We build wafer probe stations and buy in the hand-driven XYZ micro probe positioners that stand round the chuck.
Our customers now want four-wire measurements from one positioner, so we request a design that carries two needles.

1. It stands on our flat steel platen without power, air or vacuum. Switched on it resists a pull of 18 N; switched off it lifts away with no more than 6 N.
2. Three straight axes travel 12 mm each, against up to 1 N of outside load. An operator can set 5 µm by hand, without play on reversal, and crosses the travel in at most 30 turns. The side control is on the left, seen from behind.
3. The working point lies 85 mm ahead of the base's front edge. The wafer may lie up to 5 mm above or below the platen's top.
4. Each needle presses with 50 mN. One needle also adjusts by at least 2.5 mm in all three directions, for pads 0.1 to 2 mm apart.
5. Two 50 ohm channels, force and sense, carry 2 A each and end in SMA sockets at the rear. Core to metal passes a 500 V insulation test. Shielding reaches to within 6 mm of each needle's point.
6. It stands on at most 70 x 35 mm of platen. With all its travel the unit keeps within 75 mm of width and 90 mm above the platen. It weighs at most 420 g.
7. Needles are changed by hand. Wear in the guides is taken up with ordinary keys, at the customer's bench.
8. We take 300 a year and aim at a works cost of €800.
9. The maker is a small precision machining shop. It has no budget for moulds or dies, and nobody to fit sliding faces by hand.

The designer's answer:

**What the brief loads and what it leaves light**

The needles press with only 50 mN. The real loads are the springs that remove play, the cables, and fingers. The head with both needles will weigh about 85 g and hang well ahead of its slide, so the upright axis must lift 0.8 N plus the outside 1 N.

**Decisions**

1. **Stacking order: X, Y, then Z in front.** Z at the bottom would lift most of the unit's weight and put an upright slide under two flat ones. In front, Z lifts only the head. Its bed hangs from the upper body and passes 1 mm over the base.

2. **A magnet that switches off.** A plain magnet that holds 18 N also needs 18 N to lift, and the jerk breaks needles. A bar magnet turned between iron cheeks switches, but its diameter raises the whole stack. I use a flat brass rotor with four 6 x 2.5 mm N50 magnets over four steel pole shoes, and four fixed magnets. A quarter turn either sends the flux through the platen or closes it inside. Base and cover are 5.2 mm high together. The shoes show about 750 mm² to the platen, so 21 N needs √(2μ₀ × 21 N / 750 mm²) = 0.27 T. I estimate 21 N on and 4 N off. But the unit's own 360 g add 3.5 N, so lifting it away takes 4 + 3.5 = 7.5 N, more than the 6 N allowed. The pole shoes must be thicker, so that more of the flux closes inside them when off; tests must find the thickness, at some cost in height and weight. The arms must then drop further by as much as the shoes gain, or the points lose reach below the platen's top. The shoes stand 0.15 mm behind the brass sole, which alone bears.

3. **Sprung dovetails, not roller rails.** Crossed rollers run without play, but three bought sets weigh heavily on €800. Plain dovetails normally need hand fitting, which the shop can't give. So each 60 degree way, 18 mm wide, gets a loose gib with two 5 N springs. Flank, gib and rail top then each carry about 10 N / cos 30° = 11.5 N, and drag at a friction of 0.1 is 3 × 11.5 × 0.1 = 3.5 N. A screw dog inside each spring stands 0.01 mm off the gib and backs it against knocks.

4. **A 0.5 mm feed.** M6 x 0.5 crosses 12 mm in 24 turns. On a 15.5 mm knob, 5 µm is 0.49 mm at the rim. A 1 mm pitch halves that; a 0.25 mm pitch needs 48 turns.

5. **Return springs remove the play.** The screw only pushes, on a 3 mm ball. The X and Y springs give 8.2 to 18.6 N (0.865 N/mm, compressed 9.5 to 21.5 mm). The weakest point leaves 8.2 − 3.5 − 1 = 3.7 N to spare. Z has two nested springs, 9.0 to 17.9 N, and keeps 9.0 − 3.5 − 0.8 − 1 = 3.7 N. The worst knob torque is about 23 N × 0.57 mm = 13 N mm, or 1.7 N at the rim. The screw pushes 4.4 mm above its spring, and that couple lifts the carriage's driven end, so the gib lies there.

6. **Steel below, aluminium above.** Beds are blackened C45; carriages are anodised 6061, an unlike pair that doesn't gall. Carriages, body, head plate and carrier come to about 22 cm³. In steel they would add 22 × 5.15 = 113 g and break the 420 g limit.

7. **Six head heights.** In the standard row the points travel from 5.6 mm below the platen's top to 6.4 mm above. That reaches a wafer at +5 mm but lifts only 1.4 mm clear of it. Tapped rows 4 mm apart in the head plate restore the lift, and a tongue in a keyway keeps the head upright, though only 1.5 mm of it still engages in the top row.

8. **One needle fixed, one on three small slides.** The holders stand at 16 mm centres, which leaves a spanner room between the SMA nuts. Fine Z and fine Y are 10 mm dovetails. A third dovetail, along the needle, would measure 15 mm across its way and gib screws, more than the head's 14 mm width or 13.5 mm height. Fine X therefore runs on two 3 mm dowel pins inside its block. Each moves ±1.5 mm on an M2 screw against 7.5 to 17.7 N. The points stand 1.2 mm apart at mid-stroke and adjust from touching to 2.7 mm.

9. **The coaxial line is the arm.** A copper tube, 1.6 mm outside and 1.1 mm inside, round a 0.32 mm wire in PTFE gives 41.4 × ln(1.1/0.32) = 51 ohm. Round the needle socket, 1 mm in a 1.65 mm bore, it falls to 41.4 × ln(1.65/1) = 21 ohm for 4.4 mm. The buyer must name the highest frequency, which decides whether the tip needs a slimmer socket in a wider sleeve. At 50 mN the point yields about 0.06 mm, an eighth of a turn, which gives a soft landing. Acetal holders insulate the shields from the head.

10. **Angle plugs and a panel that rides along.** A straight plug needs its own length and the cable's bend above the jack, where the 90 mm limit leaves little room. Right-angle plugs lead 2.9 mm cables back to a panel on the upper body. X and Y never flex them.

**Making 300 a year without moulds**

- Milled: base (brass), beds, carriages, brackets, body, head pieces and holders. Each bed's rail, spring channel and stop slot are cut in one set-up, so they are parallel.
- Laser cut: pole shoes, base cover and relay panel.
- Turned: rotor, lever, feed screws, nuts, knobs, sleeves, gib screws and tip sleeves.
- Sawn and drilled: gibs and fine nuts.
- Bent: the two arms, with their cores inside.
- Coiled: the springs.
- Bought: magnets, balls, dowels, screws, SMA connectors, needle sockets and needles.

**Assembly from the sole up**

1. Bond shoes and magnets; lay in rotor and lever; screw on cover and X bed from below; fit the detent.
2. For each axis: spring, carriage, stop screw, gib with its springs and screws, then nut and feed screw. X and Y have their nuts in end brackets, Z in the upper body. The Y bed is screwed to the X carriage from below before that carriage slides on.
3. Turn each gib dog in until it touches at mid-stroke, ease it 8 degrees and lock it.
4. Build the fine slides and post on the carrier; screw it to the head plate.
5. Solder jack, core and socket, slide on liner and sleeve, and clamp the arms.
6. Fit panel, jacks and plugs, and the needles last.

In service, needles pull out by hand. A 1.3 mm key resets the gibs; the Y gib's screws face the rear, where it reaches them.

**Check against the brief**

| Need | Verdict |
|---|---|
| Hold 18 N, release 6 N | hold to be tested, estimated 21 N; release missed by estimate, 7.5 N with the unit's weight |
| 12 mm against 1 N | drive met, with 3.7 N spare at the weakest spring; gib preload at the far ends to be tested |
| 5 µm, no play | to be tested; one degree of knob is 1.4 µm |
| 30 turns; control on the left | met; 24 turns |
| 85 mm ahead | met; 81.3 to 93.3 mm |
| Wafer ±5 mm | met; −5.6 to +6.4 mm in the standard row |
| 50 mN per needle | met; 6 MPa in the arm, a tenth of what bends it |
| Second needle 2.5 mm; pads 0.1 to 2 mm | met; 3 mm; 0 to 2.7 mm |
| 50 ohm, 2 A | line 51 ohm, but 21 ohm at the needle socket, which stays open; about 50 mW in each core; connectors to be tested |
| SMA sockets at the rear | met |
| 500 V | to be tested |
| Shield within 6 mm | met; 4.5 mm |
| Stands on 70 x 35 mm | met; 60 x 30 mm; the magnet's lever reaches about 8 mm past it at rest |
| 75 mm wide, 90 mm high | met; 65 mm over all travel; 80.5 mm in the top row |
| 420 g | about 360 g, to be weighed |
| Needles by hand, guides by key | met; spring sockets, 1.3 mm key |
| €800 | not costed, which must be done from quotes before release; sprung gibs, dowel-pin rods and cut stock serve it |

**Weak spots**

- At the far ends of X and Z the gib preload is only about 1.1 times what the couple needs, an estimate to be tested. If the carriage lifts, the gib springs must be stiffer.
- At the top of Z the carriage meets the body's lip just as its stop screw lands. The lip must be relieved underneath, so that the screw lands first.
- A knock of about half a newton at a needle bends its copper arm. I must ask the buyer whether the 1 N of outside load can act there; if so, the arm needs a stronger tube.
- Cable slack covers the Z and fine strokes; the outer head rows must be tried.
- The panel joins both shields, so they can't be driven separately. Whether the customers need that is still to be asked; if they do, the jacks must be insulated from the panel.
- Plug nuts on the adjustable side are tightened with a second spanner on the jack, because the fine slides can't take that torque.

**Open points**

- The model that follows still has the thin pole shoes. This holds up its release until the new ones are drawn, with arms to match, and the whole unit, switched off, lifts away with 6 N or less.

design.py (build123d, millimetres) builds the pieces and their assembly, and ends with product, the parts list, where each made piece names the folder of its shop programs. Its other words: bodies: what moves as one, the first standing still; joins: how the copies of a body hold; joints: a tree, each at 0 in the pose drawn; holds_by: the pair that keeps a setting, or hand, or load; flexible: thin and springy; stops: copies that meet at the end of a range; followers: pushed along until they touch; springs: their two ends; cables: drawn only; order: each copy with the way it comes from, and how far; show: about six seconds of the product at work; edge: stands at a table's edge; yearly: how many are made in a year; spec: the ratings, loads, sizes and flows of such a product; drives: what moves each axis; tools: tool points with their payload. Part 1 of 3:

FILE: design.py
"""XYZ micro probe positioner: switched magnetic base, three dovetail slides, two-needle coaxial head and relay panel."""

from collections import namedtuple
from math import cos, radians, sin, sqrt, tan

from build123d import *


# Fits and fasteners
PLAY = 0.03  # in a running fit
GAP = 0.2  # between faces that only pass each other
GLUE = 0.05  # on the diameter of a bonded or soldered seat
SLIP = 0.02  # on the diameter of a dowel or stub that is pushed in by hand
GRIP = 0.02  # a seat is reamed this much under the pin or ball that is pressed into it
PRESS = 0.04  # on the diameter of a turned piece that is pressed in
ANODISE_GROWTH = 0.01  # plain anodising closes a hole by this much
LEAD_IN = 0.3
PITCH = {1.6: 0.35, 2: 0.4, 2.5: 0.45}
M2_CLEAR, M2_SEAT, M2_SEAT_DEPTH, M2_SINK = 2.2, 4.2, 2.2, 4.7
M16_CLEAR, M16_SEAT = 1.8, 3.4
M2_THREAD = 4.2
CROSS_SCREW_L, CROSS_THREAD = 4, 3.2  # short, as their holes end under the root of the Y rail
PIN_D, PIN_L = 2, 5
PILOT_UNDER, PILOT_PAST = 0.3, 0.6  # a pin's hole is drilled smaller and deeper than it is reamed, and the pin stops on the step
Spring = namedtuple("Spring", "outer wire coils free fitted")

BASE_L, BASE_W, BASE_H, BASE_R = 60, 30, 4.7, 1
COVER_T = 0.5
DECK = BASE_H + COVER_T
SHOE_L, SHOE_W, SHOE_T, SHOE_R = 21, 10, 1.5, 3  # four iron poles in the sole
AIR_GAP = 0.15  # the brass sole bears and the poles stand back, so that the base lets go
SHOE_RIB, SHOE_PLAY = 1, 0.1  # brass between the poles
SHOE_X, SHOE_Y = (SHOE_L + SHOE_RIB) / 2 + SHOE_PLAY, (SHOE_W + SHOE_RIB) / 2 + SHOE_PLAY
SOLE_SCREW_X = 13.2
MAGNET_D, MAGNET_H = 6, 2.5  # grade N50, north and south up in turn, in the base as in the rotor; off as drawn
MAGNET_SEAT = 6.15  # for magnets of +-0.1; the highest stays 0.2 under the cover
MAGNET_BORE = 5.2  # the rotor's pockets are open underneath, and each magnet stops on the narrow rim
FIXED_MAGNET_X = 18
ROTOR_D, ROTOR_T, MAGNET_CIRCLE_R = 24, 2.8, 6
WAVE_SEAT_D, WAVE_SEAT_DEPTH = 5.2, 0.2
PIVOT_L, PIVOT_EYE = 5, 2.1  # bonded into the floor and steadied by the cover
SHIM_D, SHIM_T = 10, 0.1
WELL_D, WELL_FLOOR = ROTOR_D + 2 * GAP, 1.4
ROTOR_Z = SHOE_T + SHIM_T
LEVER_D, LEVER_ROOT, LEVER_L, LEVER_THREAD, LEVER_THROW = 2, 9.2, 23, 3.5, 90
FAN_FLOOR = ROTOR_Z + (ROTOR_T - LEVER_D - GAP) / 2  # bears the lever when a finger leans on it
# A sprung ball drops into the rotor's rim at on and at off, and holds about 110 N mm, or 3.5 N at the lever's tip
DETENT_D, DETENT_BORE, DETENT_Z, DIMPLE_D, DIMPLE_PILOT = 2, 2.05, 2.85, 1.9, 1
DETENT_SCREW_D, DETENT_SCREW_L = 2.5, 4
DETENT_SPRING = Spring(1.9, 0.35, 24, 16.5, 12.5)
DETENT_X = (ROTOR_D - DIMPLE_D + DETENT_D * sqrt(2)) / 2
DETENT_LIFT = (ROTOR_D + DETENT_D) / 2 - DETENT_X
QUADRANTS = [(1, 1), (-1, 1), (-1, -1), (1, -1)]

# Main slides. In a slide's own frame x runs from the nut into the slide, and z = 0 is the top of the rail.
# Springs hold every way shut on a film of PTFE grease, so its faces are drawn touching.
STROKE = 12
OVERRUN = 0.3  # the knob meets its nut first, so the screw's thrust never reaches the slide's stop
X_SET, Y_SET, Z_SET = 1, 8.5, 6  # how far each carriage stands from its nut
SLIDE_W = 30
DOVETAIL_ANGLE = 60
FLANK = tan(radians(90 - DOVETAIL_ANGLE))
RAIL_W, RAIL_H, RAIL_LAND = 18, 3.5, 0.2
RAMP_L = 1.2  # a rail's lead-in for its way and its gib
BED_T, Z_BED_T = 4.5, 8.5
X_BED_L, Y_BED_L, Z_BED_L = 32, 26, 24.3  # the Z bed passes 1 over the base
X_CARRIAGE_L, Y_CARRIAGE_L, Z_CARRIAGE_L = 24, 20, 16
X_WEB, Y_WEB, Z_WEB = 3.5, 6.3, 6
CHEEK = RAIL_H - GAP
Z_EARS, Z_NOTCH_W = 3, 11  # the Z carriage straddles the nut's boss
CHANNEL_L, Z_CHANNEL_L, CHANNEL_W, CHANNEL_UNDER, CORNER_R = 25, 23.3, 7, 3.4, 1.6  # spring channels
SPRING_AXIS, SCREW_AXIS = -3.4, 1
LUG_T, LUG_W, LUG_UNDER, LUG_WAIST = 2.5, 6.4, 3, 1.2  # the dovetail cutter takes the waist
# 8 to 19 N over the stroke, against 4 N of drag
X_SPRING, Y_SPRING = (Spring(6.5, 0.65, 10.5, 32, CHANNEL_L - LUG_T - setting) for setting in (X_SET, Y_SET))
# One inside the other and wound opposite ways: together 9 to 18 N, against 4 N of drag and 0.8 N of head
Z_SPRING = Spring(6.5, 0.55, 10.5, 32.5, Z_CHANNEL_L - LUG_T - Z_SET)
Z_INNER_SPRING = Spring(5.1, 0.45, 13, 33.5, Z_SPRING.fitted)
GUIDE_D, GUIDE_L = 4, 10  # pressed flush: a flat ram stops on the lug
BALL_D, BALL_PROUD = 3, 1
STOP_X, STOP_Y, STOP_DEPTH, STOP_D = 7, -5.9, 1.2, 2  # a set screw runs in a closed slot, clear of its floor; undone, it frees the carriage
BRACKET_T, BRACKET_TOP = 4, 6
X_BRACKET_W = 26
X_BRACKET_SCREWS, Y_BRACKET_SCREWS = (-9, 9), (-6.5, 12)
BRACKET_SCREW_Z = -RAIL_H - BED_T / 2

# Gibs. In a gib's own frame x runs along it, and y from its sliding face toward its two screws.
# A spring round each screw's dog presses the gib on with 5 N. The dog holds the gib endwise and backs it against a knock:
# at mid-stroke it is turned in until it touches, eased by 8 degrees and locked
GIB_W, GIB_SLACK, GIB_CLEAR = 2, 0.2, 0.1
GIB_SEAT_D, GIB_SEAT, DOG_HOLE_D, DOG_FLOOR = 2, 1.35, 1.25, 0.75
GIB_SCREW_D, GIB_THREAD_L, DOG_D, DOG_L, DOG_EASE = 2.5, 2.2, 1.2, 2.9, 0.01
GIB_KEY, GIB_KEY_DEPTH, GIB_PILOT_D, GIB_PILOT_DEPTH = 1.3, 1.1, 1.35, 1.5
GIB_SPRING = Spring(1.9, 0.3, 4, 3.3, DOG_FLOOR + DOG_EASE + DOG_L - GIB_SEAT)
GIB_SCREW_Z, FINE_GIB_SCREW_Z = -1.45, -1.9
Gib = namedtuple("Gib", "length span")  # span: between its screws
# A main gib lies at its carriage's driven end, which feed screw, return spring and overhung head all tend to lift
LONG_GIB, SHORT_GIB, FINE_GIB, ROD_GIB = Gib(14, 8), Gib(11, 6.5), Gib(13.5, 7.5), Gib(7.6, 3.6)
Y_GIB_SIDE = -1  # the Y gib lies at the rear, where a driver reaches its screws

# Feed screws, M6 x 0.5
FEED_D, FEED_PITCH, FEED_L = 6, 0.5, 19
STUB_D, STUB_L = 3, 8
STUB_SEAT, KNOB_SCREW_TIP, DRILL_POINT = 0.45, 0.9, 118  # a drilled dimple takes the tip of the knob's set screw
NUT_D, NUT_HEAD_L, NUT_NECK_D, NUT_L = 8, 3, 7, 8
SLEEVE_D, SLEEVE_L = 8, 5
SLEEVE_BORE = 6.97  # tight on the nut's knurled neck
KNOB_D, KNOB_H, KNOB_EDGE, HUB_D, HUB_L = 15.5, 5.5, 0.6, 6.6, 3.4
KNURL_TEETH, KNURL_DEPTH, KNURL_ROOT, KNURL_FLANK = 50, 0.6, 0.15, 25  # a straight cut knurl of 1 mm pitch

# Where the slides lie
X_SLIDE = Plane(((BASE_L + X_BED_L) / 2, 0, DECK + BED_T + RAIL_H), x_dir=(-1, 0, 0), z_dir=(0, 0, 1))
CROSS_Z = X_SLIDE.origin.Z + X_WEB
Y_SLIDE = Plane((X_SLIDE.origin.X - X_SET - RAIL_W / 2, BRACKET_T - SLIDE_W / 2, CROSS_Z + BED_T + RAIL_H), x_dir=(0, 1, 0), z_dir=(0, 0, 1))
MID = Y_SET - STROKE / 2  # the middle plane of body and head

# Upper body
ROOF_T, LIP_T, RIB_T, BOSS_W = 3.5, 1, 5.5, 10
ROOF_Z = Y_SLIDE.origin.Z + Y_WEB
TOP = ROOF_Z + ROOF_T
RIB_FRONT, RIB_REAR, BODY_REAR = 12.5, 20.5, 50
Z_SLIDE = Plane((RIB_FRONT - Z_BED_T - RAIL_H, MID, TOP - BRACKET_T), x_dir=(0, 0, -1), z_dir=(-1, 0, 0))
PLATE_BACK = Z_SLIDE.origin.X - Z_WEB
BODY_FRONT = PLATE_BACK + GAP
PLATE_T, PLATE_H, PLATE_SEAT_DEPTH = 4.5, 28, 2.7
HEIGHT_STEP, HEIGHT_ROWS = 4, (-2, -1, 0, 1, 2, 3)  # coarse heights for the head
TONGUE_W, TONGUE_H = 2.5, 0.8  # the carrier's tongue keeps the head square in the plate's keyway at every height
TONGUE_PLAY = 0.1  # before tongue and keyway are anodised
LABEL_X, LABEL_L, LABEL_W, LABEL_T = 37, 24, 15, 0.1

# Head. In a fine slide's own frame x runs from the screw's head into the slide, and z = 0 is the face that the rail enters.
HEAD_H, SIDE_W, ARM_PITCH = 13.5, 14, 16
HEAD_Z = TOP - HEAD_H / 2
NEAR, FAR = MID - ARM_PITCH / 2, MID + ARM_PITCH / 2
CARRIER_T, FINE_Z_T, FINE_Y_T, FLANGE_T, BACKING_T = 5.5, 6, 3, 2.5, 2
FINE_HALF = 1.5  # the fine stroke, each way
FINE_RAIL_W, FINE_WALL, FINE_FLOOR, FINE_R = 10, 1.2, -3.8, 0.8  # the ways run right through, and a slide bears on its shoulders
FINE_WAIST = FINE_RAIL_W / 2 - RAIL_H * FLANK
FINE_GROOVE_W, FINE_GROOVE_FLOOR, FINE_AXIS = 3.8, 0.2, -1.7
FINE_SPRING = Spring(3.2, 0.5, 9.5, 12.2, 8.5)  # 7.5 to 18 N, against 4 N of drag
FINE_NUT_L, FINE_NUT_W, FINE_NUT_H = 2.5, 3.5, 5  # stands in a pocket of the way's floor
FINE_NUT_X = FINE_WALL + FINE_SPRING.fitted + FINE_NUT_L / 2
FINE_SCREW_L, COLLAR_D, COLLAR_T = 14, 3.8, 0.8
FINE_STOP_D, FINE_STOP_L = 1.6, 3
Z_STOPS, Z_STOP_Z, Z_STOP_TIP = (6, 8.4), -2, 3.4  # one for each end of the stroke, in a notch of the rail
Y_STOP_X, Y_STOP_Y = 3.1, 2.6  # in a closed slot of the rail
FINE_RIB_H, FINE_RIB_IN = 3, 1.3  # carries the fine Y gib's screws
APRON_H, SHELF_T, APRON_R, HEAD_SCREW_DROP = 6.5, 1, 2.6, 3.5  # the head's screws lie under the holder, open to a key; the post stands on the shelf
GIB_WAY_D, GIB_WAY_FLOOR = 2.7, -10.5  # the ways in for the fine Z gib's screws
FLANGE_SCREW_X, FLANGE_SCREW_Y = 5, 4.5
BLOCK_FAR, BLOCK_NEAR, BLOCK_LOW, BLOCK_L = -3, 2.7, -8.7, 9
PAD_L, PAD_W = 4, 6.8  # holds the pressed rods, and fills the room between the holder's screws
# Fine X: a slanted gib presses the lower rod on a flat, and so lifts the upper rod into a vee
ROD_D, ROD_L, ROD_IN, VEE_ROD_Y, FLAT_ROD_Y = 3, 14, 3, 3.5, -1.5
VEE_SIDE, VEE_RELIEF_D, VEE_RELIEF_Y, WINDOW_R = 3.4, 1.5, 4.7, 1.3
WINDOW_LOW, WINDOW_TOP, ROD_GIB_H = -6.2, 0.2, 2.8
VEE_Y = VEE_ROD_Y - (VEE_SIDE - ROD_D) / sqrt(2)
ROD_GIB_X, ROD_GIB_Y = -ROD_D / 2 * cos(radians(DOVETAIL_ANGLE)), FLAT_ROD_Y - ROD_D / 2 * sin(radians(DOVETAIL_ANGLE))
ROOM_DEPTH = 2.3  # in the fine Y slide, for the ends of the rods and of the fine X screw
KEEPER_L, KEEPER_SEAT = 12, 3.8  # the screw whose head ends the fine X stroke
EAR_X, EAR_W, EAR_H, EAR_L, CUP_D, CUP_DEPTH = 4.5, 6.8, 4.6, 5.5, 3.4, 1.5
FINE_X_SEAT = 1
POST_W, POST_SCREW_Y, POST_NOTCH_W = 5, 0.5, 4.4
POST_RELIEF_X, POST_RELIEF_R = 3, 1.3  # the flange is flat under the whole of each screw's head
POST_L = FINE_Z_T + FINE_Y_T + BLOCK_L + FINE_HALF + PAD_L
CARRIER_BACK = PLATE_BACK - PLATE_T
CARRIER_FACE = CARRIER_BACK - CARRIER_T

# Holders. In their frame x points to the near side, y up and z toward the needles.
HOLDER_LOW, HOLDER_TOP, HOLDER_T = -5.75, 10.75, 5.6
LEDGE_H, LEDGE_T, LEDGE_CORNER, LEDGE_SLOT = 4, 9.5, 1.8, 2.4
ARM_AXIS = 5
HOLDER_SCREW_X, HOLDER_ROWS, HOLDER_SEAT_DEPTH = 4.4, (-3.5, 4.7), 3.6
PEG_D, PEG_H = 2.5, 1  # two pegs of the backing place each holder, whatever its screws' preload
KEY_D, KEY_SEAT_D, KEY_SEAT_DEPTH = 2, 4, 1.2  # a key's way to the fine X screw
CLAMP_SCREWS = [(2.1, 2.4), (-2.1, -0.75)]
WASHER_D, WASHER_T, LOCK_D, LOCK_T = 3.5, 0.3, 3.1, 0.5

# Coaxial arms
ARM_D, ARM_WALL = 1.6, 0.25
ARM_DROP, ARM_RUN, ARM_REACH = 27, 19, 12.5  # from corner to corner
ARM_R1, ARM_R2, ARM_DIP, ARM_TOE = 5, 8, 26, 21
ARM_IN_JACK, ARM_IN_TIP = 3, 2.5
TIP_D, TIP_L = 2.3, 8.5
NOSE = TIP_L - ARM_IN_TIP
NOSE_BORE, NOSE_LIP = 1.4, 0.4  # keeps the liner in
CORE_D, CORE_WIRE_D, CORE_BARE = 1.05, 0.32, 1.2  # PTFE-insulated wire: 50 ohm in the arm's bore
SOCKET_D, SOCKET_L, SOCKET_BACK = 1, 4.4, 1  # the live socket stands clear of the shield's cut end
LINER_D = 1.65  # slides over the socket and into the sleeve
TIP_LEAD_IN = 0.12
NEEDLE_D, NEEDLE_IN, NEEDLE_OUT = 0.5, 3.5, 4.5

# SMA connectors (IEC 61169-15): 1/4-36 UNS thread, 8 mm hexagon, and 5.54 or more of barrel free for the coupling nut
SMA_D, SMA_PITCH, SMA_AF = 6.35, 25.4 / 36, 7.9
JACK_HEX_H, JACK_L, SMA_ENGAGED = 3.5, 9.5, 3.5
JACK_SQUARE, JACK_CORNERS = 5.5, 6.9  # the jack's square body passes the 0.5 N m of its coupling nut to the holder's pocket
PLUG_NUT_H, PLUG_NECK, PLUG_W, PLUG_H, PLUG_OUTLET, PLUG_SPLAY = 7.3, 0.6, 6.5, 16.5, 12, 15
PLUG_COLLAR_D, PLUG_WAIST_D, NUT_LIP_Z = 6.2, 5.2, 5.8  # the nut's lip draws the plug's collar down onto the jack
CABLE_D, FERRULE_D, BOOT_WALL, BOOT_TAIL = 2.9, 4.8, 0.45, 5.5
BOOT_GRIP = 0.06  # on the ferrule's diameter; a free boot would shrink down to 3
PLUG_FERRULE_L, PANEL_FERRULE_L = 11.5, 8.5
PANEL_HEX_H, PANEL_JACK_L, SMA_NUT_H, SMA_WASHER_T = 1.5, 9.5, 1.6, 0.4

# Relay panel
PANEL_W, PANEL_LOW, PANEL_TOP, PANEL_T, PANEL_CORNER = 38, 26, 53.3, 1.5, 2
PORT_Y, PORT_Z, PORT_D = 13.5, 48, 6.5  # SMA bulkhead holes
PORT_FLAT = 2.85  # keeps the jack from turning under a spanner
THROAT_W, NOTCH_W, NOTCH_DROP = 4.6, 3, 5.3


def forward(x, y, z=HEAD_Z):
    """A frame whose z points toward the needles."""
    return Plane((x, y, z), x_dir=(0, -1, 0), z_dir=(-1, 0, 0))


def slid(slide, by):
    return Plane(slide.origin + slide.x_dir * by, x_dir=slide.x_dir, z_dir=slide.z_dir)


def inside(frame, points):
    """Points of the product, in a piece's own frame."""
    return [tuple(round(v, 3) for v in frame.to_local_coords(Vector(p))) for p in points]


BASE = Plane((BASE_L / 2, 0, 0))
BODY = Plane((0, MID, 0))
X_CARRIAGE, Y_CARRIAGE, Z_CARRIAGE = slid(X_SLIDE, X_SET), slid(Y_SLIDE, Y_SET), slid(Z_SLIDE, Z_SET)
PLATE = forward(PLATE_BACK, MID, TOP)
FINE_Z = Plane((CARRIER_FACE, NEAR, TOP), x_dir=(0, 0, -1), z_dir=(-1, 0, 0))
FINE_Y = Plane((CARRIER_FACE - FINE_Z_T, NEAR - SIDE_W / 2, HEAD_Z), x_dir=(0, 1, 0), z_dir=(-1, 0, 0))
FINE_BED = forward(FINE_Y.origin.X - FINE_Y_T, NEAR)
POST = forward(CARRIER_FACE, FAR)
HOLDERS = [forward(CARRIER_FACE - POST_L, NEAR), forward(CARRIER_FACE - POST_L, FAR)]
PANEL = Plane((BODY_REAR, MID, 0), x_dir=(0, 1, 0), z_dir=(1, 0, 0))

# Screws and dowels, where they cross their joint faces
SOLE_SCREWS = [(BASE_L / 2 + i * SOLE_SCREW_X, k * SHOE_Y, DECK) for i, k in QUADRANTS]
BASE_DOWELS = [(BASE_L / 2 + x, 12, BASE_H) for x in (-12, 12)]
CROSS_SCREWS = [(Y_SLIDE.origin.X + x, y, CROSS_Z) for x, y in ((-6, -6), (-6, 6), (6, 6))]
CROSS_DOWELS = [(Y_SLIDE.origin.X - 12, y, CROSS_Z) for y in (-2, 12.5)]
ROOF_SCREWS = [(x, MID + y, ROOF_Z) for x in (28.5, 46) for y in (-2, 4.5)]  # under the label
WALL_SCREWS = [(RIB_FRONT - Z_BED_T / 2, MID + y, TOP - BRACKET_T) for y in (-10.5, 10.5)]
PLATE_SCREWS = [(PLATE_BACK, MID + y, z) for y, z in ((-11.5, 13.5), (8, 13.5), (-8, 22), (8, 22))]
PLATE_DOWELS = [(PLATE_BACK, MID - 3.5, z) for z in (14, 21.5)]
HEAD_SCREWS = [(CARRIER_BACK, FAR + side * FLANGE_SCREW_X, TOP - HEAD_H - HEAD_SCREW_DROP) for side in (-1, 1)]
POST_SCREWS = [(CARRIER_FACE, FAR + side * FLANGE_SCREW_X, HEAD_Z + POST_SCREW_Y) for side in (-1, 1)]
POST_DOWELS = [(CARRIER_FACE, FAR, HEAD_Z + POST_SCREW_Y)]
FLANGE_SCREWS = [(FINE_BED.origin.X, NEAR + i * FLANGE_SCREW_X, HEAD_Z + k * FLANGE_SCREW_Y) for i, k in QUADRANTS]
PANEL_SCREWS = [(BODY_REAR, MID + y, TOP - ROOF_T / 2) for y in (-11, 11)]
HOLDER_SCREWS = [(side * HOLDER_SCREW_X, y) for y in HOLDER_ROWS for side in (-1, 1)]
PEGS = [(0, y) for y in HOLDER_ROWS]
FINE_X_SCREW, KEEPER = (EAR_X, 0), (-EAR_X, 0)
RODS = [(0, VEE_ROD_Y), (0, FLAT_ROD_Y)]
X_STOP = tuple(X_CARRIAGE.from_local_coords((STOP_X, STOP_Y, 0)))

# Outlines of the slides' pieces: from x, to x, from y, to y
X_BED_PLAN = (0, X_BED_L, -SLIDE_W / 2, SLIDE_W / 2)
Y_BED_PLAN = (0, Y_BED_L, -RAIL_W / 2, X_CARRIAGE_L - RAIL_W / 2)
Z_BED_PLAN = (0, Z_BED_L, -SLIDE_W / 2, SLIDE_W / 2)
X_CARRIAGE_PLAN = (0, X_CARRIAGE_L, -SLIDE_W / 2, SLIDE_W / 2)
Y_CARRIAGE_PLAN = (0, Y_CARRIAGE_L, Y_SLIDE.origin.X - BODY_REAR, Y_SLIDE.origin.X - RIB_REAR)
Z_CARRIAGE_PLAN = (-Z_EARS, Z_CARRIAGE_L - Z_EARS, -SLIDE_W / 2, SLIDE_W / 2)
X_BRACKET_PLAN = (-X_BRACKET_W / 2, X_BRACKET_W / 2, -RAIL_H - BED_T, BRACKET_TOP)
Y_BRACKET_PLAN = (*Y_BED_PLAN[2:], -RAIL_H - BED_T, BRACKET_TOP)
BODY_PLAN = (BODY_FRONT, BODY_REAR, -SLIDE_W / 2, SLIDE_W / 2)
PLATE_PLAN = (-SLIDE_W / 2, SLIDE_W / 2, -PLATE_H, 0)
CARRIER_PLAN = (0, HEAD_H, SIDE_W / 2 - SLIDE_W, SIDE_W / 2)
APRON_PLAN = (HEAD_H, HEAD_H + APRON_H, CARRIER_PLAN[2], CARRIER_PLAN[2] + SIDE_W)
TONGUE_PLAN = (0, HEAD_H, (TONGUE_PLAY - TONGUE_W - ARM_PITCH) / 2, (TONGUE_W - TONGUE_PLAY - ARM_PITCH) / 2)
NUT_POCKET_PLAN = (FINE_NUT_X - (FINE_NUT_L + GLUE) / 2, FINE_NUT_X + (FINE_NUT_L + GLUE) / 2, -(FINE_NUT_W + GLUE) / 2, (FINE_NUT_W + GLUE) / 2)
STOP_NOTCH_PLAN = (Z_STOPS[0] - FINE_STOP_D / 2 - FINE_HALF, Z_STOPS[1] + FINE_STOP_D / 2 + FINE_HALF, FINE_WAIST, SIDE_W)
FINE_Y_PLAN = (0, SIDE_W, -HEAD_H / 2, HEAD_H / 2)
RIB_EDGE = HEAD_H / 2 + FINE_RIB_H
FINE_Z_OUTLINE = [(0, -HEAD_H / 2), (SIDE_W, -HEAD_H / 2), (SIDE_W, HEAD_H / 2), (SIDE_W - FINE_RIB_IN, RIB_EDGE), (FINE_RIB_IN, RIB_EDGE), (0, HEAD_H / 2)]
FLANGE_PLAN = (-SIDE_W / 2, SIDE_W / 2, -HEAD_H / 2, HEAD_H / 2)
BLOCK_PLAN = (BLOCK_FAR, BLOCK_NEAR, BLOCK_LOW, HEAD_H / 2)
FINE_BED_OUTLINE = [(SIDE_W / 2, -HEAD_H / 2), (SIDE_W / 2, HEAD_H / 2), (-SIDE_W / 2, HEAD_H / 2), (-SIDE_W / 2, -HEAD_H / 2), (BLOCK_FAR, BLOCK_LOW), (BLOCK_NEAR, BLOCK_LOW)]
PAD_PLAN = (-PAD_W / 2, PAD_W / 2, -HEAD_H / 2, HEAD_H / 2)
WINDOW_PLAN = (ROD_GIB_X - ROD_GIB_H / 2, ROD_D / 2, WINDOW_LOW, WINDOW_TOP)
HOLDER_PLAN = (-SIDE_W / 2, SIDE_W / 2, HOLDER_LOW, HOLDER_TOP)

# Hole tables. kind: drill, ream, bore, tap, seat (blind), socket (blind and reamed) or step (reamed part of the way); face: the way the mouth looks; points: the mouths.
Holes = namedtuple("Holes", "kind d depth face points through")
WAYS = {"+X": (1, 0, 0), "-X": (-1, 0, 0), "+Y": (0, 1, 0), "-Y": (0, -1, 0), "+Z": (0, 0, 1), "-Z": (0, 0, -1)}


def holes(kind, d, depth, face, level, points, through=False):
    axis = "XYZ".index(face[1])
    mouths = [tuple(level if k == axis else p[k] for k in range(3)) for p in points]
    return Holes(kind, d, depth, face, mouths, through)


def gib_screws(gib, start=None):
    """Where a gib's two screws lie along it, from its middle or from an end that lies at start."""
    middle = 0 if start is None else start + gib.length / 2
    return [middle + side * gib.span / 2 for side in (-1, 1)]


GIB_Y, FINE_GIB_Y = RAIL_W / 2 + GIB_SCREW_Z * FLANK, FINE_WAIST - FINE_GIB_SCREW_Z * FLANK
FINE_Y_GIB_START, ROD_GIB_START = (SIDE_W - FINE_GIB.length) / 2, BLOCK_L - ROD_GIB.length


def carriage_holes(plan, web, gib, side=1):
    face, edge = ("+Y", plan[3]) if side > 0 else ("-Y", plan[2])
    return [
        holes("tap", 2, web, "+Z", web, [(STOP_X, STOP_Y)], True),
        holes("ream", GUIDE_D - GRIP, LUG_T, "-X", 0, [(0, 0, SPRING_AXIS)], True),
        holes("socket", BALL_D - GRIP, BALL_D - BALL_PROUD, "-X", 0, [(0, 0, SCREW_AXIS)]),
        holes("tap", GIB_SCREW_D, abs(edge) - GIB_Y - GIB_SEAT, face, edge, [(x, 0, GIB_SCREW_Z) for x in gib_screws(gib, plan[0])], True),
    ]


def gib_holes(gib):
    back, points = GIB_W + GIB_SEAT_D / 2, [(x, 0, 0) for x in gib_screws(gib)]
    return [holes("seat", GIB_SEAT_D, back - GIB_SEAT, "+Y", back, points), holes("seat", DOG_HOLE_D, GIB_SEAT - DOG_FLOOR, "+Y", GIB_SEAT, points)]


def dowel_seats(level, points):
    """Reamed to size, which grips an m6 pin."""
    return holes("step", PIN_D, PIN_L / 2, "+Z", level, points)


def nut_seat(face, level, at):
    return [holes("drill", NUT_NECK_D + GAP, BRACKET_T, face, level, [at], True), holes("bore", NUT_D, NUT_HEAD_L, face, level, [at])]


def bracket_holes(screws):
    return [*nut_seat("+Z", 0, (0, SCREW_AXIS)), holes("drill", M2_CLEAR, BRACKET_T, "+Z", 0, [(x, BRACKET_SCREW_Z) for x in screws], True)]


BED_SOLE = -RAIL_H - BED_T
BASE_HOLES = [
    holes("drill", MAGNET_SEAT, BASE_H - SHOE_T, "+Z", BASE_H, [(i * FIXED_MAGNET_X, k * SHOE_Y) for i, k in QUADRANTS], True),
    holes("drill", M2_CLEAR, BASE_H - SHOE_T, "+Z", BASE_H, inside(BASE, SOLE_SCREWS), True),
    dowel_seats(BASE_H, inside(BASE, BASE_DOWELS)),
    holes("drill", DETENT_BORE, (BASE_L - ROTOR_D) / 2, "+X", BASE_L / 2, [(0, 0, DETENT_Z)], True),
    holes("tap", DETENT_SCREW_D, DETENT_SCREW_L + 1, "+X", BASE_L / 2, [(0, 0, DETENT_Z)]),
    holes("ream", PIN_D + SLIP, WELL_FLOOR, "+Z", WELL_FLOOR, [(0, 0)], True),
]
SHOE_SCREW = (SOLE_SCREW_X - SHOE_X, 0)
ROTOR_MAGNETS = [tuple(p.position) for p in PolarLocations(MAGNET_CIRCLE_R, 4)]
ROTOR_HOLES = [
    holes("ream", PIN_D + PLAY, ROTOR_T, "-Z", 0, [(0, 0)], True),
    holes("seat", WAVE_SEAT_D, WAVE_SEAT_DEPTH, "+Z", ROTOR_T, [(0, 0)]),
    holes("drill", MAGNET_BORE, ROTOR_T, "+Z", ROTOR_T, ROTOR_MAGNETS, True),
    holes("seat", MAGNET_SEAT, MAGNET_H, "+Z", ROTOR_T, ROTOR_MAGNETS),
    holes("tap", LEVER_D, ROTOR_D / 2 - MAGNET_CIRCLE_R - MAGNET_D / 2 + GAP, "+X", ROTOR_D / 2, [(0, 0, ROTOR_T / 2)], True),
]
DIMPLES = [Plane(Rot(0, 0, 90 + side * LEVER_THROW / 2) * Pos(ROTOR_D / 2, 0, DETENT_Z - ROTOR_Z) * Rot(0, 90, 0)) for side in (-1, 1)]
X_BED_HOLES = [
    holes("tap", 2, M2_THREAD, "-Z", BED_SOLE, inside(X_SLIDE, SOLE_SCREWS)),
    holes("ream", PIN_D + SLIP, BED_T, "-Z", BED_SOLE, inside(X_SLIDE, BASE_DOWELS), True),
    holes("tap", 2, M2_THREAD + 0.5, "-X", 0, [(0, y, BRACKET_SCREW_Z) for y in X_BRACKET_SCREWS]),
]
Y_BED_HOLES = [
    holes("tap", 2, CROSS_THREAD, "-Z", BED_SOLE, inside(Y_SLIDE, CROSS_SCREWS)),
    holes("ream", PIN_D + SLIP, BED_T, "-Z", BED_SOLE, inside(Y_SLIDE, CROSS_DOWELS), True),
    holes("drill", PIN_D + 0.5, SPRING_AXIS - CHANNEL_UNDER - BED_SOLE, "-Z", BED_SOLE, inside(Y_SLIDE, [X_STOP]), True),
    holes("tap", 2, M2_THREAD + 0.5, "-X", 0, [(0, y, BRACKET_SCREW_Z) for y in Y_BRACKET_SCREWS]),
]
Z_BED_HOLES = [holes("tap", 2, M2_THREAD, "-X", 0, inside(Z_SLIDE, WALL_SCREWS))]
X_CARRIAGE_HOLES = [
    *carriage_holes(X_CARRIAGE_PLAN, X_WEB, LONG_GIB),
    holes("drill", M2_CLEAR, X_WEB - M2_SEAT_DEPTH, "+Z", X_WEB, inside(X_CARRIAGE, CROSS_SCREWS), True),
    holes("seat", M2_SEAT, M2_SEAT_DEPTH + CHEEK, "-Z", -CHEEK, inside(X_CARRIAGE, CROSS_SCREWS)),
    dowel_seats(X_WEB, inside(X_CARRIAGE, CROSS_DOWELS)),
]
Y_CARRIAGE_HOLES = [*carriage_holes(Y_CARRIAGE_PLAN, Y_WEB, LONG_GIB, Y_GIB_SIDE), holes("tap", 2, M2_THREAD, "+Z", Y_WEB, inside(Y_CARRIAGE, ROOF_SCREWS))]
Z_CARRIAGE_HOLES = [
    *carriage_holes(Z_CARRIAGE_PLAN, Z_WEB, SHORT_GIB),
    holes("tap", 2, M2_THREAD, "+Z", Z_WEB, inside(Z_CARRIAGE, PLATE_SCREWS)),
    dowel_seats(Z_WEB, inside(Z_CARRIAGE, PLATE_DOWELS)),
]
BODY_HOLES = [
    *nut_seat("-Z", TOP - BRACKET_T, (Z_SLIDE.origin.X - SCREW_AXIS, 0)),
    holes("drill", M2_CLEAR, BRACKET_T, "+Z", TOP, inside(BODY, WALL_SCREWS + ROOF_SCREWS), True),
    holes("seat", M2_SEAT, M2_SEAT_DEPTH, "+Z", TOP, inside(BODY, WALL_SCREWS + ROOF_SCREWS)),
    holes("tap", 2, M2_THREAD, "+X", BODY_REAR, inside(BODY, PANEL_SCREWS)),
]
PLATE_HOLES = [
    holes("drill", M2_CLEAR, PLATE_T, "+Z", PLATE_T, inside(PLATE, PLATE_SCREWS), True),
    holes("seat", M2_SEAT, PLATE_SEAT_DEPTH, "+Z", PLATE_T, inside(PLATE, PLATE_SCREWS)),
    holes("tap", 2, PLATE_T, "+Z", PLATE_T, [(x, y + row * HEIGHT_STEP) for x, y, _ in inside(PLATE, HEAD_SCREWS) for row in HEIGHT_ROWS], True),
    holes("step", PIN_D + SLIP + ANODISE_GROWTH, PIN_L / 2 + LEAD_IN, "-Z", 0, inside(PLATE, PLATE_DOWELS)),
]
CARRIER_HOLES = [
    holes("tap", FINE_STOP_D, SIDE_W / 2 - Z_STOP_TIP, "+Y", SIDE_W / 2, [(x, 0, Z_STOP_Z) for x in Z_STOPS], True),
    holes("seat", GIB_WAY_D, GIB_WAY_FLOOR - CARRIER_PLAN[2], "-Y", CARRIER_PLAN[2], [(x, 0, FINE_GIB_SCREW_Z) for x in gib_screws(FINE_GIB, 0)]),
    holes("tap", GIB_SCREW_D, -GIB_WAY_FLOOR - FINE_GIB_Y - GIB_SEAT, "-Y", GIB_WAY_FLOOR, [(x, 0, FINE_GIB_SCREW_Z) for x in gib_screws(FINE_GIB, 0)], True),
    holes("drill", M2_CLEAR, CARRIER_T + SHELF_T, "+Z", SHELF_T, inside(FINE_Z, HEAD_SCREWS), True),
    holes("tap", 2, CARRIER_T, "+Z", 0, inside(FINE_Z, POST_SCREWS), True),
    dowel_seats(0, inside(FINE_Z, POST_DOWELS)),
]
FINE_Z_HOLES = [
    holes("drill", M2_CLEAR, FINE_WALL, "-Y", -HEAD_H / 2, [(SIDE_W / 2, 0, FINE_AXIS - FINE_Z_T)], True),
    holes("tap", GIB_SCREW_D, RIB_EDGE - FINE_GIB_Y - GIB_SEAT, "+Y", RIB_EDGE, [(x, 0, FINE_GIB_SCREW_Z) for x in gib_screws(FINE_GIB, FINE_Y_GIB_START)], True),
    holes("tap", FINE_STOP_D, FINE_Z_T + FINE_FLOOR, "+Z", FINE_FLOOR, [(Y_STOP_X, Y_STOP_Y)], True),
]
FINE_Y_HOLES = [
    holes("drill", M2_CLEAR, FINE_WALL, "-X", 0, [(0, 0, FINE_AXIS)], True),
    holes("tap", 2, FINE_Y_T, "+Z", FINE_Y_T, inside(FINE_Y, FLANGE_SCREWS), True),
    holes("seat", M2_CLEAR, ROOM_DEPTH, "+Z", FINE_Y_T, inside(FINE_Y, [FINE_BED.from_local_coords(FINE_X_SCREW)])),
    holes("seat", ROD_D + 2 * GAP, ROOM_DEPTH, "+Z", FINE_Y_T, inside(FINE_Y, [FINE_BED.from_local_coords(p) for p in RODS])),
    holes("drill", M16_SEAT, FINE_Y_T - FINE_GROOVE_FLOOR, "+Z", FINE_Y_T, inside(FINE_Y, [FINE_BED.from_local_coords(KEEPER)]), True),  # the keeper screw's way in
]
FINE_BED_HOLES = [
    holes("drill", VEE_RELIEF_D, BLOCK_L, "+Z", BLOCK_L, [(0, VEE_RELIEF_Y)], True),
    holes("drill", M16_CLEAR, EAR_L, "-Z", 0, [KEEPER], True),
    holes("seat", M16_SEAT, KEEPER_SEAT, "-Z", 0, [KEEPER]),
    holes("drill", M2_CLEAR, FLANGE_T, "-Z", 0, inside(FINE_BED, FLANGE_SCREWS), True),
    holes("tap", 2, EAR_L - CUP_DEPTH, "-Z", 0, [FINE_X_SCREW], True),
    holes("seat", CUP_D, CUP_DEPTH, "+Z", EAR_L, [FINE_X_SCREW]),
    holes("tap", GIB_SCREW_D, WINDOW_LOW + WINDOW_R - BLOCK_LOW, "-Y", BLOCK_LOW, [(ROD_GIB_X, 0, z) for z in gib_screws(ROD_GIB, ROD_GIB_START)], True),
]
FINE_X_HOLES = [
    holes("step", ROD_D - GRIP, ROD_IN, "-Z", -PAD_L, RODS),
    holes("seat", CUP_D, PAD_L - BACKING_T, "-Z", -PAD_L, [FINE_X_SCREW]),  # hollows the pad's flank for the spring
    holes("tap", 1.6, BACKING_T, "+Z", 0, [*HOLDER_SCREWS, KEEPER], True),
    holes("drill", M2_CLEAR, BACKING_T, "+Z", 0, [FINE_X_SCREW], True),
    holes("seat", KEY_SEAT_D, FINE_X_SEAT, "+Z", 0, [FINE_X_SCREW]),
]
POST_HOLES = [
    holes("drill", M2_CLEAR, FLANGE_T, "-Z", 0, inside(POST, POST_SCREWS), True),
    holes("step", PIN_D + SLIP, PIN_L / 2 + LEAD_IN, "-Z", 0, inside(POST, POST_DOWELS)),
    holes("tap", 1.6, BACKING_T + 0.6, "+Z", POST_L, HOLDER_SCREWS, True),
]
LEDGE_Y = HOLDER_TOP - LEDGE_H
JACK_MIDDLE = (0, HOLDER_TOP - LEDGE_H / 2, ARM_AXIS)
HOLDER_HOLES = [
    holes("drill", M16_CLEAR, HOLDER_T, "+Z", HOLDER_T, HOLDER_SCREWS, True),
    holes("seat", M16_SEAT, HOLDER_SEAT_DEPTH, "+Z", HOLDER_T, HOLDER_SCREWS),
    holes("tap", 1.6, HOLDER_T, "+Z", HOLDER_T, CLAMP_SCREWS, True),
    holes("drill", KEY_D, HOLDER_T, "-Z", 0, [FINE_X_SCREW], True),
    holes("seat", KEY_SEAT_D, KEY_SEAT_DEPTH, "-Z", 0, [FINE_X_SCREW]),
    holes("step", PEG_D, PEG_H + GAP, "-Z", 0, PEGS),
    # Tapped from both sides, so that either holder has its jack's screw on the outside
    *[holes("tap", 1.6, (SIDE_W - JACK_SQUARE) / 2, face, side * SIDE_W / 2, [JACK_MIDDLE], True) for face, side in (("+X", 1), ("-X", -1))],
]

# Features that several pieces share
UP = (Align.CENTER, Align.CENTER, Align.MIN)
DOWN = (Align.CENTER, Align.CENTER, Align.MAX)
CUT = Mode.SUBTRACT


def slab(plan, z0, z1, radius=0, mode=Mode.ADD):
    """A rectangle in plan, extruded from z0 to z1."""
    x0, x1, y0, y1 = plan
    with BuildSketch(Plane.XY.offset(z0)) as outline:
        with Locations(((x0 + x1) / 2, (y0 + y1) / 2)):
            Rectangle(x1 - x0, y1 - y0)
        if radius:
            fillet(outline.vertices(), radius)
    extrude(outline.sketch, z1 - z0, mode=mode)


def prism(plane, corners, length, mode=Mode.ADD):
    with BuildSketch(plane) as outline:
        Polygon(*corners, align=None)
    extrude(outline.sketch, length, dir=plane.z_dir, mode=mode)


def turned(corners, mode=Mode.ADD):
    """A half section (radius, z), revolved about z."""
    with BuildSketch(Plane.XZ) as half:
        Polygon(*corners, align=None)
    revolve(half.sketch, Axis.Z, mode=mode)


def hexagon(flats, z0, z1, mode=Mode.ADD):
    with BuildSketch(Plane.XY.offset(z0)) as outline:
        RegularPolygon(flats / 2, 6, major_radius=False)
    extrude(outline.sketch, z1 - z0, mode=mode)


def drill(table):
    for hole in table:
        r = hole.d / 2
        with Locations(*[Plane(p, z_dir=WAYS[hole.face]) for p in hole.points]):
            Cylinder(r, hole.depth, align=DOWN, mode=CUT)
            if hole.kind == "tap" and not hole.through:
                Cylinder(r - PITCH[hole.d] / 2, hole.depth + 1.5 * PITCH[hole.d], align=DOWN, mode=CUT)
            if hole.kind == "step":
                Cylinder(round(hole.d - PILOT_UNDER, 1) / 2, hole.depth + PILOT_PAST, align=DOWN, mode=CUT)
            if hole.kind in ("ream", "bore", "socket", "step"):
                Cone(r, r + LEAD_IN, LEAD_IN, align=DOWN, mode=CUT)


def rail_section(width, top, root):
    """A male dovetail (y, z), with a land on each edge."""
    way, half = 1 if root > top else -1, width / 2
    side = [(half - abs(root - top) * FLANK, root), (half - RAIL_LAND, top + way * RAIL_LAND / FLANK), (half - RAIL_LAND, top)]
    return side + [(-y, z) for y, z in reversed(side)]


def rail(width, top, root, nose, tail):
    """A male dovetail along x, with a lead-in at its nose."""
    knee, sections = nose + (RAMP_L if tail > nose else -RAMP_L), []
    for x, across in ((nose, width - 2 * LEAD_IN), (knee, width)):
        with BuildSketch(Plane.YZ.offset(x), mode=Mode.PRIVATE) as section:
            Polygon(*rail_section(across, top, root), align=None)
        sections.append(section.sketch)
    loft(sections, ruled=True)
    prism(Plane.YZ.offset(min(knee, tail)), rail_section(width, top, root), abs(tail - knee))


def channel(plane, mouth, end, width, flat, radius, depth):
    """A spring's channel along x; its end is relieved, so that the spring seats on a flat."""
    relief = end - radius if end > mouth else end + radius
    with BuildSketch(plane) as outline:
        with Locations(((mouth + relief) / 2, 0)):
            Rectangle(abs(relief - mouth), width)
        with Locations((relief, 0)):
            SlotCenterToCenter(flat, 2 * radius, rotation=90)
    extrude(outline.sketch, depth, mode=CUT)


def stop_slot(plane, x0, x1, y, screw_d, depth):
    with BuildSketch(plane) as slot:
        with Locations(((x0 + x1) / 2, y)):
            SlotOverall(x1 - x0 + screw_d, screw_d + GAP)
    extrude(slot.sketch, depth, mode=CUT)


FINE_MOUTH = (-FINE_WAIST, FINE_WAIST + GIB_W + GIB_SLACK)


def fine_way(length, gib_side):
    """A female fine dovetail, with room for its gib and a pocket for its nut."""
    (left, right), lean = FINE_MOUTH, -FINE_FLOOR * FLANK
    prism(Plane.YZ, [(gib_side * y, z) for y, z in ((left - lean, FINE_FLOOR), (right + lean, FINE_FLOOR), (right, 0), (left, 0))], length, CUT)
    slab(NUT_POCKET_PLAN, -FINE_NUT_H, FINE_FLOOR, FINE_R, CUT)


def fine_groove(plane, length):
    """Spring and nut lie in it; the wall at its end is pressed against the screw's collar."""
    channel(plane.offset(-RAIL_H), length, FINE_WALL, FINE_GROOVE_W, FINE_SPRING.outer, FINE_R, RAIL_H + FINE_GROOVE_FLOOR)


def pegs(level):
    r = (PEG_D - SLIP) / 2
    with Locations(*[(x, y, level + PEG_H - GAP) for x, y in PEGS]):
        Cylinder(r, PEG_H - GAP, align=DOWN)
        Cone(r, r - GAP, GAP, align=UP)


# Magnetic base
def make_base():
    with BuildPart() as base:
        with BuildSketch():
            RectangleRounded(BASE_L, BASE_W, BASE_R)
        extrude(amount=BASE_H)
        # The rotor's well, and the fan in which the lever swings; its flanks are the lever's stops
        with BuildSketch(Plane.XY.offset(WELL_FLOOR)):
            Circle(WELL_D / 2)
        extrude(amount=BASE_H, mode=CUT)
        with BuildSketch(Plane.XY.offset(FAN_FLOOR)):
            with Locations((0, LEVER_D / 2 / sin(radians(LEVER_THROW / 2)))):
                Rectangle(BASE_W, BASE_W, rotation=-90 - LEVER_THROW / 2, align=(Align.MIN, Align.MIN))
        extrude(amount=BASE_H, mode=CUT)
        with BuildSketch():
            with GridLocations(2 * SHOE_X, 2 * SHOE_Y, 2, 2):
                RectangleRounded(SHOE_L + 2 * SHOE_PLAY, SHOE_W + 2 * SHOE_PLAY, SHOE_R + SHOE_PLAY)
        extrude(amount=SHOE_T, mode=CUT)
        drill(BASE_HOLES)
    return base.part


def make_pole_shoe():
    with BuildPart() as shoe:
        with BuildSketch(Plane.XY.offset(AIR_GAP)):
            RectangleRounded(SHOE_L, SHOE_W, SHOE_R)
        extrude(amount=SHOE_T - AIR_GAP)
        with Locations(Plane((*SHOE_SCREW, 0), z_dir=(0, 0, -1))):
            CounterSinkHole(M2_CLEAR / 2, M2_SINK / 2, counter_sink_angle=90)
    return shoe.part


def make_rotor():
    with BuildPart() as rotor:
        Cylinder(ROTOR_D / 2, ROTOR_T, rotation=(0, 0, 180), align=UP)
        drill(ROTOR_HOLES)
        with Locations(*DIMPLES):
            CounterSinkHole(DIMPLE_PILOT / 2, DIMPLE_D / 2, DIMPLE_PILOT, counter_sink_angle=90)
    return rotor.part


def make_lever():
    with BuildPart() as lever:
        Cylinder(LEVER_D / 2, LEVER_L, align=UP)
        chamfer(lever.edges().filter_by(GeomType.CIRCLE), LEAD_IN)
    return lever.part


def make_base_cover():
    """Iron sheet that shuts the well and closes the flux over the magnets."""
    with BuildPart() as cover:
        with BuildSketch():
            RectangleRounded(BASE_L, BASE_W, BASE_R)
            with Locations(*[p[:2] for p in inside(BASE, SOLE_SCREWS + BASE_DOWELS)]):
                Circle((M2_CLEAR + GAP) / 2, mode=CUT)
            Circle(PIVOT_EYE / 2, mode=CUT)
        extrude(amount=COVER_T)
    return cover.part


# Main slides
def bed(plan, thickness, channel_l, table):
    with BuildPart() as piece:
        slab(plan, -RAIL_H - thickness, -RAIL_H)
        rail(RAIL_W, 0, -RAIL_H, 0, plan[1])
        channel(Plane.XY, 0, channel_l, CHANNEL_W, CHANNEL_W, CORNER_R, SPRING_AXIS - CHANNEL_UNDER)
        stop_slot(Plane.XY, STOP_X, STOP_X + STROKE + OVERRUN, STOP_Y, STOP_D, -STOP_DEPTH)
        drill(table)
    return piece.part


def make_x_bed():
    return bed(X_BED_PLAN, BED_T, CHANNEL_L, X_BED_HOLES)


def make_y_bed():
    return bed(Y_BED_PLAN, BED_T, CHANNEL_L, Y_BED_HOLES)


def make_z_bed():
    return bed(Z_BED_PLAN, Z_BED_T, Z_CHANNEL_L, Z_BED_HOLES)


WAY_LEFT, WAY_RIGHT = -RAIL_W / 2, RAIL_W / 2 + GIB_W + GIB_SLACK


def carriage(plan, web, table, side=1):
    lean, half, foot = CHEEK * FLANK, LUG_W / 2, SPRING_AXIS - LUG_UNDER
    way = [(WAY_LEFT, 0), (WAY_LEFT + lean, -CHEEK), (WAY_RIGHT - lean, -CHEEK), (WAY_RIGHT, 0)]
    lug = [(LUG_WAIST - half, 0), (-half, -LUG_WAIST / FLANK), (-half, foot), (half, foot), (half, 0)]
    with BuildPart() as piece:
        slab(plan, -CHEEK, web)
        prism(Plane.YZ.offset(plan[0]), [(side * y, z) for y, z in way], plan[1] - plan[0], CUT)
        # The lug on which the return spring bears
        prism(Plane.YZ, [(side * y, z) for y, z in lug], LUG_T)
        if plan[0] < 0:
            slab((plan[0], 0, -Z_NOTCH_W / 2, Z_NOTCH_W / 2), 0, web, mode=CUT)
        drill(table)
    return piece.part


def make_x_carriage():
    return carriage(X_CARRIAGE_PLAN, X_WEB, X_CARRIAGE_HOLES)


def make_y_carriage():
    return carriage(Y_CARRIAGE_PLAN, Y_WEB, Y_CARRIAGE_HOLES, side=Y_GIB_SIDE)


def make_z_carriage():
    return carriage(Z_CARRIAGE_PLAN, Z_WEB, Z_CARRIAGE_HOLES)


def gib_section(low, screw_z, lean):
    """Bevelled strip (y, z) that fills a way from z = 0 down to low."""
    z0, z1 = low + GIB_CLEAR - screw_z, -GIB_CLEAR - screw_z
    return [(y + z * lean, z) for y, z in ((0, z0), (GIB_W, z0), (GIB_W, z1), (0, z1))]


GIB_SECTION = gib_section(-CHEEK, GIB_SCREW_Z, FLANK)
FINE_GIB_SECTION = gib_section(FINE_FLOOR, FINE_GIB_SCREW_Z, -FLANK)
ROD_GIB_SECTION = [(-ROD_GIB_H / 2 * FLANK, -ROD_GIB_H / 2), (GIB_W, -ROD_GIB_H / 2), (GIB_W, ROD_GIB_H / 2), (ROD_GIB_H / 2 * FLANK, ROD_GIB_H / 2)]


def gib_strip(gib, section):
    with BuildPart() as piece:
        prism(Plane.YZ.offset(-gib.length / 2), section, gib.length)
        drill(gib_holes(gib))
    return piece.part


def make_long_gib():
    return gib_strip(LONG_GIB, GIB_SECTION)


def make_short_gib():
    return gib_strip(SHORT_GIB, GIB_SECTION)


def make_fine_gib():
    return gib_strip(FINE_GIB, FINE_GIB_SECTION)


def make_rod_gib():
    return gib_strip(ROD_GIB, ROD_GIB_SECTION)


GIB_SCREW_L, DOG_EDGE = DOG_L + GIB_THREAD_L, 0.15


def make_gib_screw():
    dog, r = DOG_D / 2, GIB_SCREW_D / 2
    with BuildPart() as screw:
        turned([(0, 0), (dog - DOG_EDGE, 0), (dog, DOG_EDGE), (dog, DOG_L), (r - LEAD_IN, DOG_L), (r, DOG_L + LEAD_IN), (r, GIB_SCREW_L), (0, GIB_SCREW_L)])
        with Locations((0, 0, GIB_SCREW_L)):
            Hole(GIB_PILOT_D / 2, GIB_PILOT_DEPTH)
        hexagon(GIB_KEY, GIB_SCREW_L - GIB_KEY_DEPTH, GIB_SCREW_L, CUT)
    return screw.part

def bracket(plan, screws):
    with BuildPart() as piece:
        slab(plan, -BRACKET_T, 0)
        chamfer(piece.faces().sort_by(Axis.Z)[0].edges(), LEAD_IN)
        drill(bracket_holes(screws))
    return piece.part


def make_x_bracket():
    return bracket(X_BRACKET_PLAN, X_BRACKET_SCREWS)


def make_y_bracket():
    return bracket(Y_BRACKET_PLAN, Y_BRACKET_SCREWS)


def make_feed_nut():
    """Pressed in from the slide's side, so that the spring's thrust seats its shoulder."""
    bore, head, neck = FEED_D / 2, (NUT_D + PRESS) / 2, (NUT_NECK_D + PRESS) / 2
    with BuildPart() as nut:
        turned([(bore, 0), (head, 0), (head, NUT_HEAD_L - LEAD_IN), (head - 0.1, NUT_HEAD_L), (neck, NUT_HEAD_L), (neck, NUT_L - LEAD_IN), (neck - 0.1, NUT_L), (bore, NUT_L)])
    return nut.part


def make_sleeve():
    with BuildPart() as sleeve:
        Cylinder(SLEEVE_D / 2, SLEEVE_L, align=UP)
        Hole(SLEEVE_BORE / 2)
    return sleeve.part


KNOB_SCREW_Z = HUB_L + KNOB_H / 2
FEED_HOLES = [holes("seat", 2 + GLUE, STUB_SEAT, "+X", STUB_D / 2, [(0, 0, FEED_L + KNOB_SCREW_Z)])]


def make_feed_screw():
    r, stub, end, dimple = FEED_D / 2, (STUB_D - SLIP) / 2, FEED_L + STUB_L, FEED_HOLES[0].d / 2
    with BuildPart() as screw:
        turned([(0, 0), (r - FEED_PITCH, 0), (r, FEED_PITCH), (r, FEED_L - LEAD_IN), (r - LEAD_IN, FEED_L), (stub, FEED_L), (stub, end - LEAD_IN), (stub - LEAD_IN, end), (0, end)])
        drill(FEED_HOLES)
        with Locations(Plane((STUB_D / 2 - STUB_SEAT, 0, FEED_L + KNOB_SCREW_Z), z_dir=(-1, 0, 0))):
            Cone(dimple, 0, dimple / tan(radians(DRILL_POINT / 2)), align=UP, mode=CUT)
    return screw.part


KNOB_L = HUB_L + KNOB_H
KNOB_HOLES = [holes("tap", 2, KNOB_D / 2 - 1, "+X", KNOB_D / 2, [(0, 0, KNOB_SCREW_Z)], True)]


def make_knob():
    r, bore, root = KNOB_D / 2, STUB_D / 2, KNURL_ROOT / 2
    gape = root + KNURL_DEPTH * tan(radians(KNURL_FLANK))
    with BuildPart() as knob:
        turned([(bore, 0), (HUB_D / 2, 0), (HUB_D / 2, HUB_L), (r - KNOB_EDGE, HUB_L), (r, HUB_L + KNOB_EDGE), (r, KNOB_L - KNOB_EDGE), (r - KNOB_EDGE, KNOB_L), (bore + LEAD_IN, KNOB_L), (bore, KNOB_L - LEAD_IN)])
        with BuildSketch(Plane.XY.offset(HUB_L)):
            with PolarLocations(r - KNURL_DEPTH, KNURL_TEETH):
                Polygon((0, root), (0, -root), (KNURL_DEPTH, -gape), (KNURL_DEPTH, gape), align=None)
        extrude(amount=KNOB_H, mode=CUT)
        drill(KNOB_HOLES)
    return knob.part


def make_upper_body():
    sides, wall = BODY_PLAN[2:], RIB_FRONT - Z_BED_T
    with BuildPart() as body:
        slab(BODY_PLAN, TOP - LIP_T, TOP)
        chamfer(body.faces().sort_by(Axis.Z)[-1].edges(), LEAD_IN)
        slab((RIB_REAR, BODY_REAR, *sides), ROOF_Z, TOP - LIP_T)
        # The rib squares the Z bed to the Y carriage
        slab((RIB_FRONT, RIB_REAR, *sides), TOP - RIB_T, TOP - LIP_T)
        with BuildSketch(Plane.XY.offset(TOP - BRACKET_T)) as seat:
            with Locations((RIB_FRONT, 0)):
                Rectangle(Z_BED_T, SLIDE_W, align=(Align.MAX, Align.CENTER))
                Rectangle(RIB_FRONT - BODY_FRONT, BOSS_W, align=(Align.MAX, Align.CENTER))
            fillet([v for v in seat.vertices() if abs(v.X - wall) < GAP and abs(v.Y) < BOSS_W], CORNER_R)
        extrude(amount=BRACKET_T - LIP_T)
        drill(BODY_HOLES)
    return body.part


def make_head_plate():
    with BuildPart() as plate:
        slab(PLATE_PLAN, 0, PLATE_T)
        chamfer(plate.edges().filter_by(Plane.XY), LEAD_IN)
        slab((-TONGUE_W / 2, TONGUE_W / 2, -PLATE_H, 0), PLATE_T - TONGUE_H - GAP, PLATE_T, mode=CUT)
        drill(PLATE_HOLES)
    return plate.part


def make_relay_panel():
    with BuildPart() as panel:
        with BuildSketch() as outline:
            with Locations((0, PANEL_LOW)):
                Rectangle(PANEL_W, PANEL_TOP - PANEL_LOW, align=(Align.CENTER, Align.MIN))
            chamfer(outline.vertices(), PANEL_CORNER)
            # Three ports, each with a notch for a wire; the middle one is open at the top
            with Locations(*[(side * PORT_Y, PORT_Z) for side in (-1, 0, 1)]):
                Circle(PORT_D / 2, mode=CUT)
                with Locations((0, -NOTCH_DROP / 2)):
                    SlotCenterToCenter(NOTCH_DROP, NOTCH_W, rotation=90, mode=CUT)
            with Locations(*[(side * PORT_Y, PORT_Z + PORT_FLAT) for side in (-1, 1)]):
                Rectangle(PORT_D, 1, align=(Align.CENTER, Align.MIN))
            with Locations((0, PORT_Z)):
                Rectangle(THROAT_W, PORT_D, align=(Align.CENTER, Align.MIN), mode=CUT)
            with Locations(*[p[:2] for p in inside(PANEL, PANEL_SCREWS)]):
                Circle((M2_CLEAR + GAP) / 2, mode=CUT)
        extrude(amount=PANEL_T)
    return panel.part


# Head
def make_head_carrier():
    (_, low, far, near), (_, foot, _, edge) = CARRIER_PLAN, APRON_PLAN
    with BuildPart() as carrier:
        with BuildSketch() as outline:
            Polygon((0, far), (foot, far), (foot, edge), (low, edge), (low, near), (0, near), align=None)
            fillet(outline.vertices().sort_by_distance((low, edge, 0))[0], APRON_R)
        extrude(amount=-CARRIER_T)
        slab(APRON_PLAN, 0, SHELF_T)
        slab(TONGUE_PLAN, -CARRIER_T - TONGUE_H, -CARRIER_T)
        fine_way(foot, -1)
        drill(CARRIER_HOLES)
    return carrier.part


def make_fine_z_slide():
    """An upright rail on its back, and the way of the fine Y slide across its front."""
    back = FINE_Y.location.inverse() * FINE_Z.location
    with BuildPart() as upright:
        rail(FINE_RAIL_W, -RAIL_H, 0, HEAD_H, 0)
        slab(STOP_NOTCH_PLAN, -RAIL_H, 0, FINE_R, CUT)
    with BuildPart() as slide:
        prism(Plane.XY.offset(-FINE_Z_T), FINE_Z_OUTLINE, FINE_Z_T)
        fine_way(SIDE_W, 1)
        with Locations(back):
            add(upright.part)
        fine_groove(Plane(back), HEAD_H + FINE_RIB_H)
        drill(FINE_Z_HOLES)
    return slide.part


def make_fine_y_slide():
    with BuildPart() as slide:
        slab(FINE_Y_PLAN, 0, FINE_Y_T)
        rail(FINE_RAIL_W, -RAIL_H, 0, SIDE_W, 0)
        fine_groove(Plane.XY, SIDE_W)
        stop_slot(Plane.XY.offset(-RAIL_H), Y_STOP_X - FINE_HALF, Y_STOP_X + FINE_HALF, Y_STOP_Y, FINE_STOP_D, STOP_DEPTH - GAP)
        drill(FINE_Y_HOLES)
    return slide.part


FINE_NUT_HOLES = [holes("tap", 2, FINE_NUT_L, "-X", -FINE_NUT_L / 2, [(0, 0, FINE_AXIS)], True)]


def make_fine_nut():
    with BuildPart() as nut:
        with BuildSketch():
            RectangleRounded(FINE_NUT_L, FINE_NUT_W, FINE_R)
        extrude(amount=-FINE_NUT_H)
        drill(FINE_NUT_HOLES)
    return nut.part
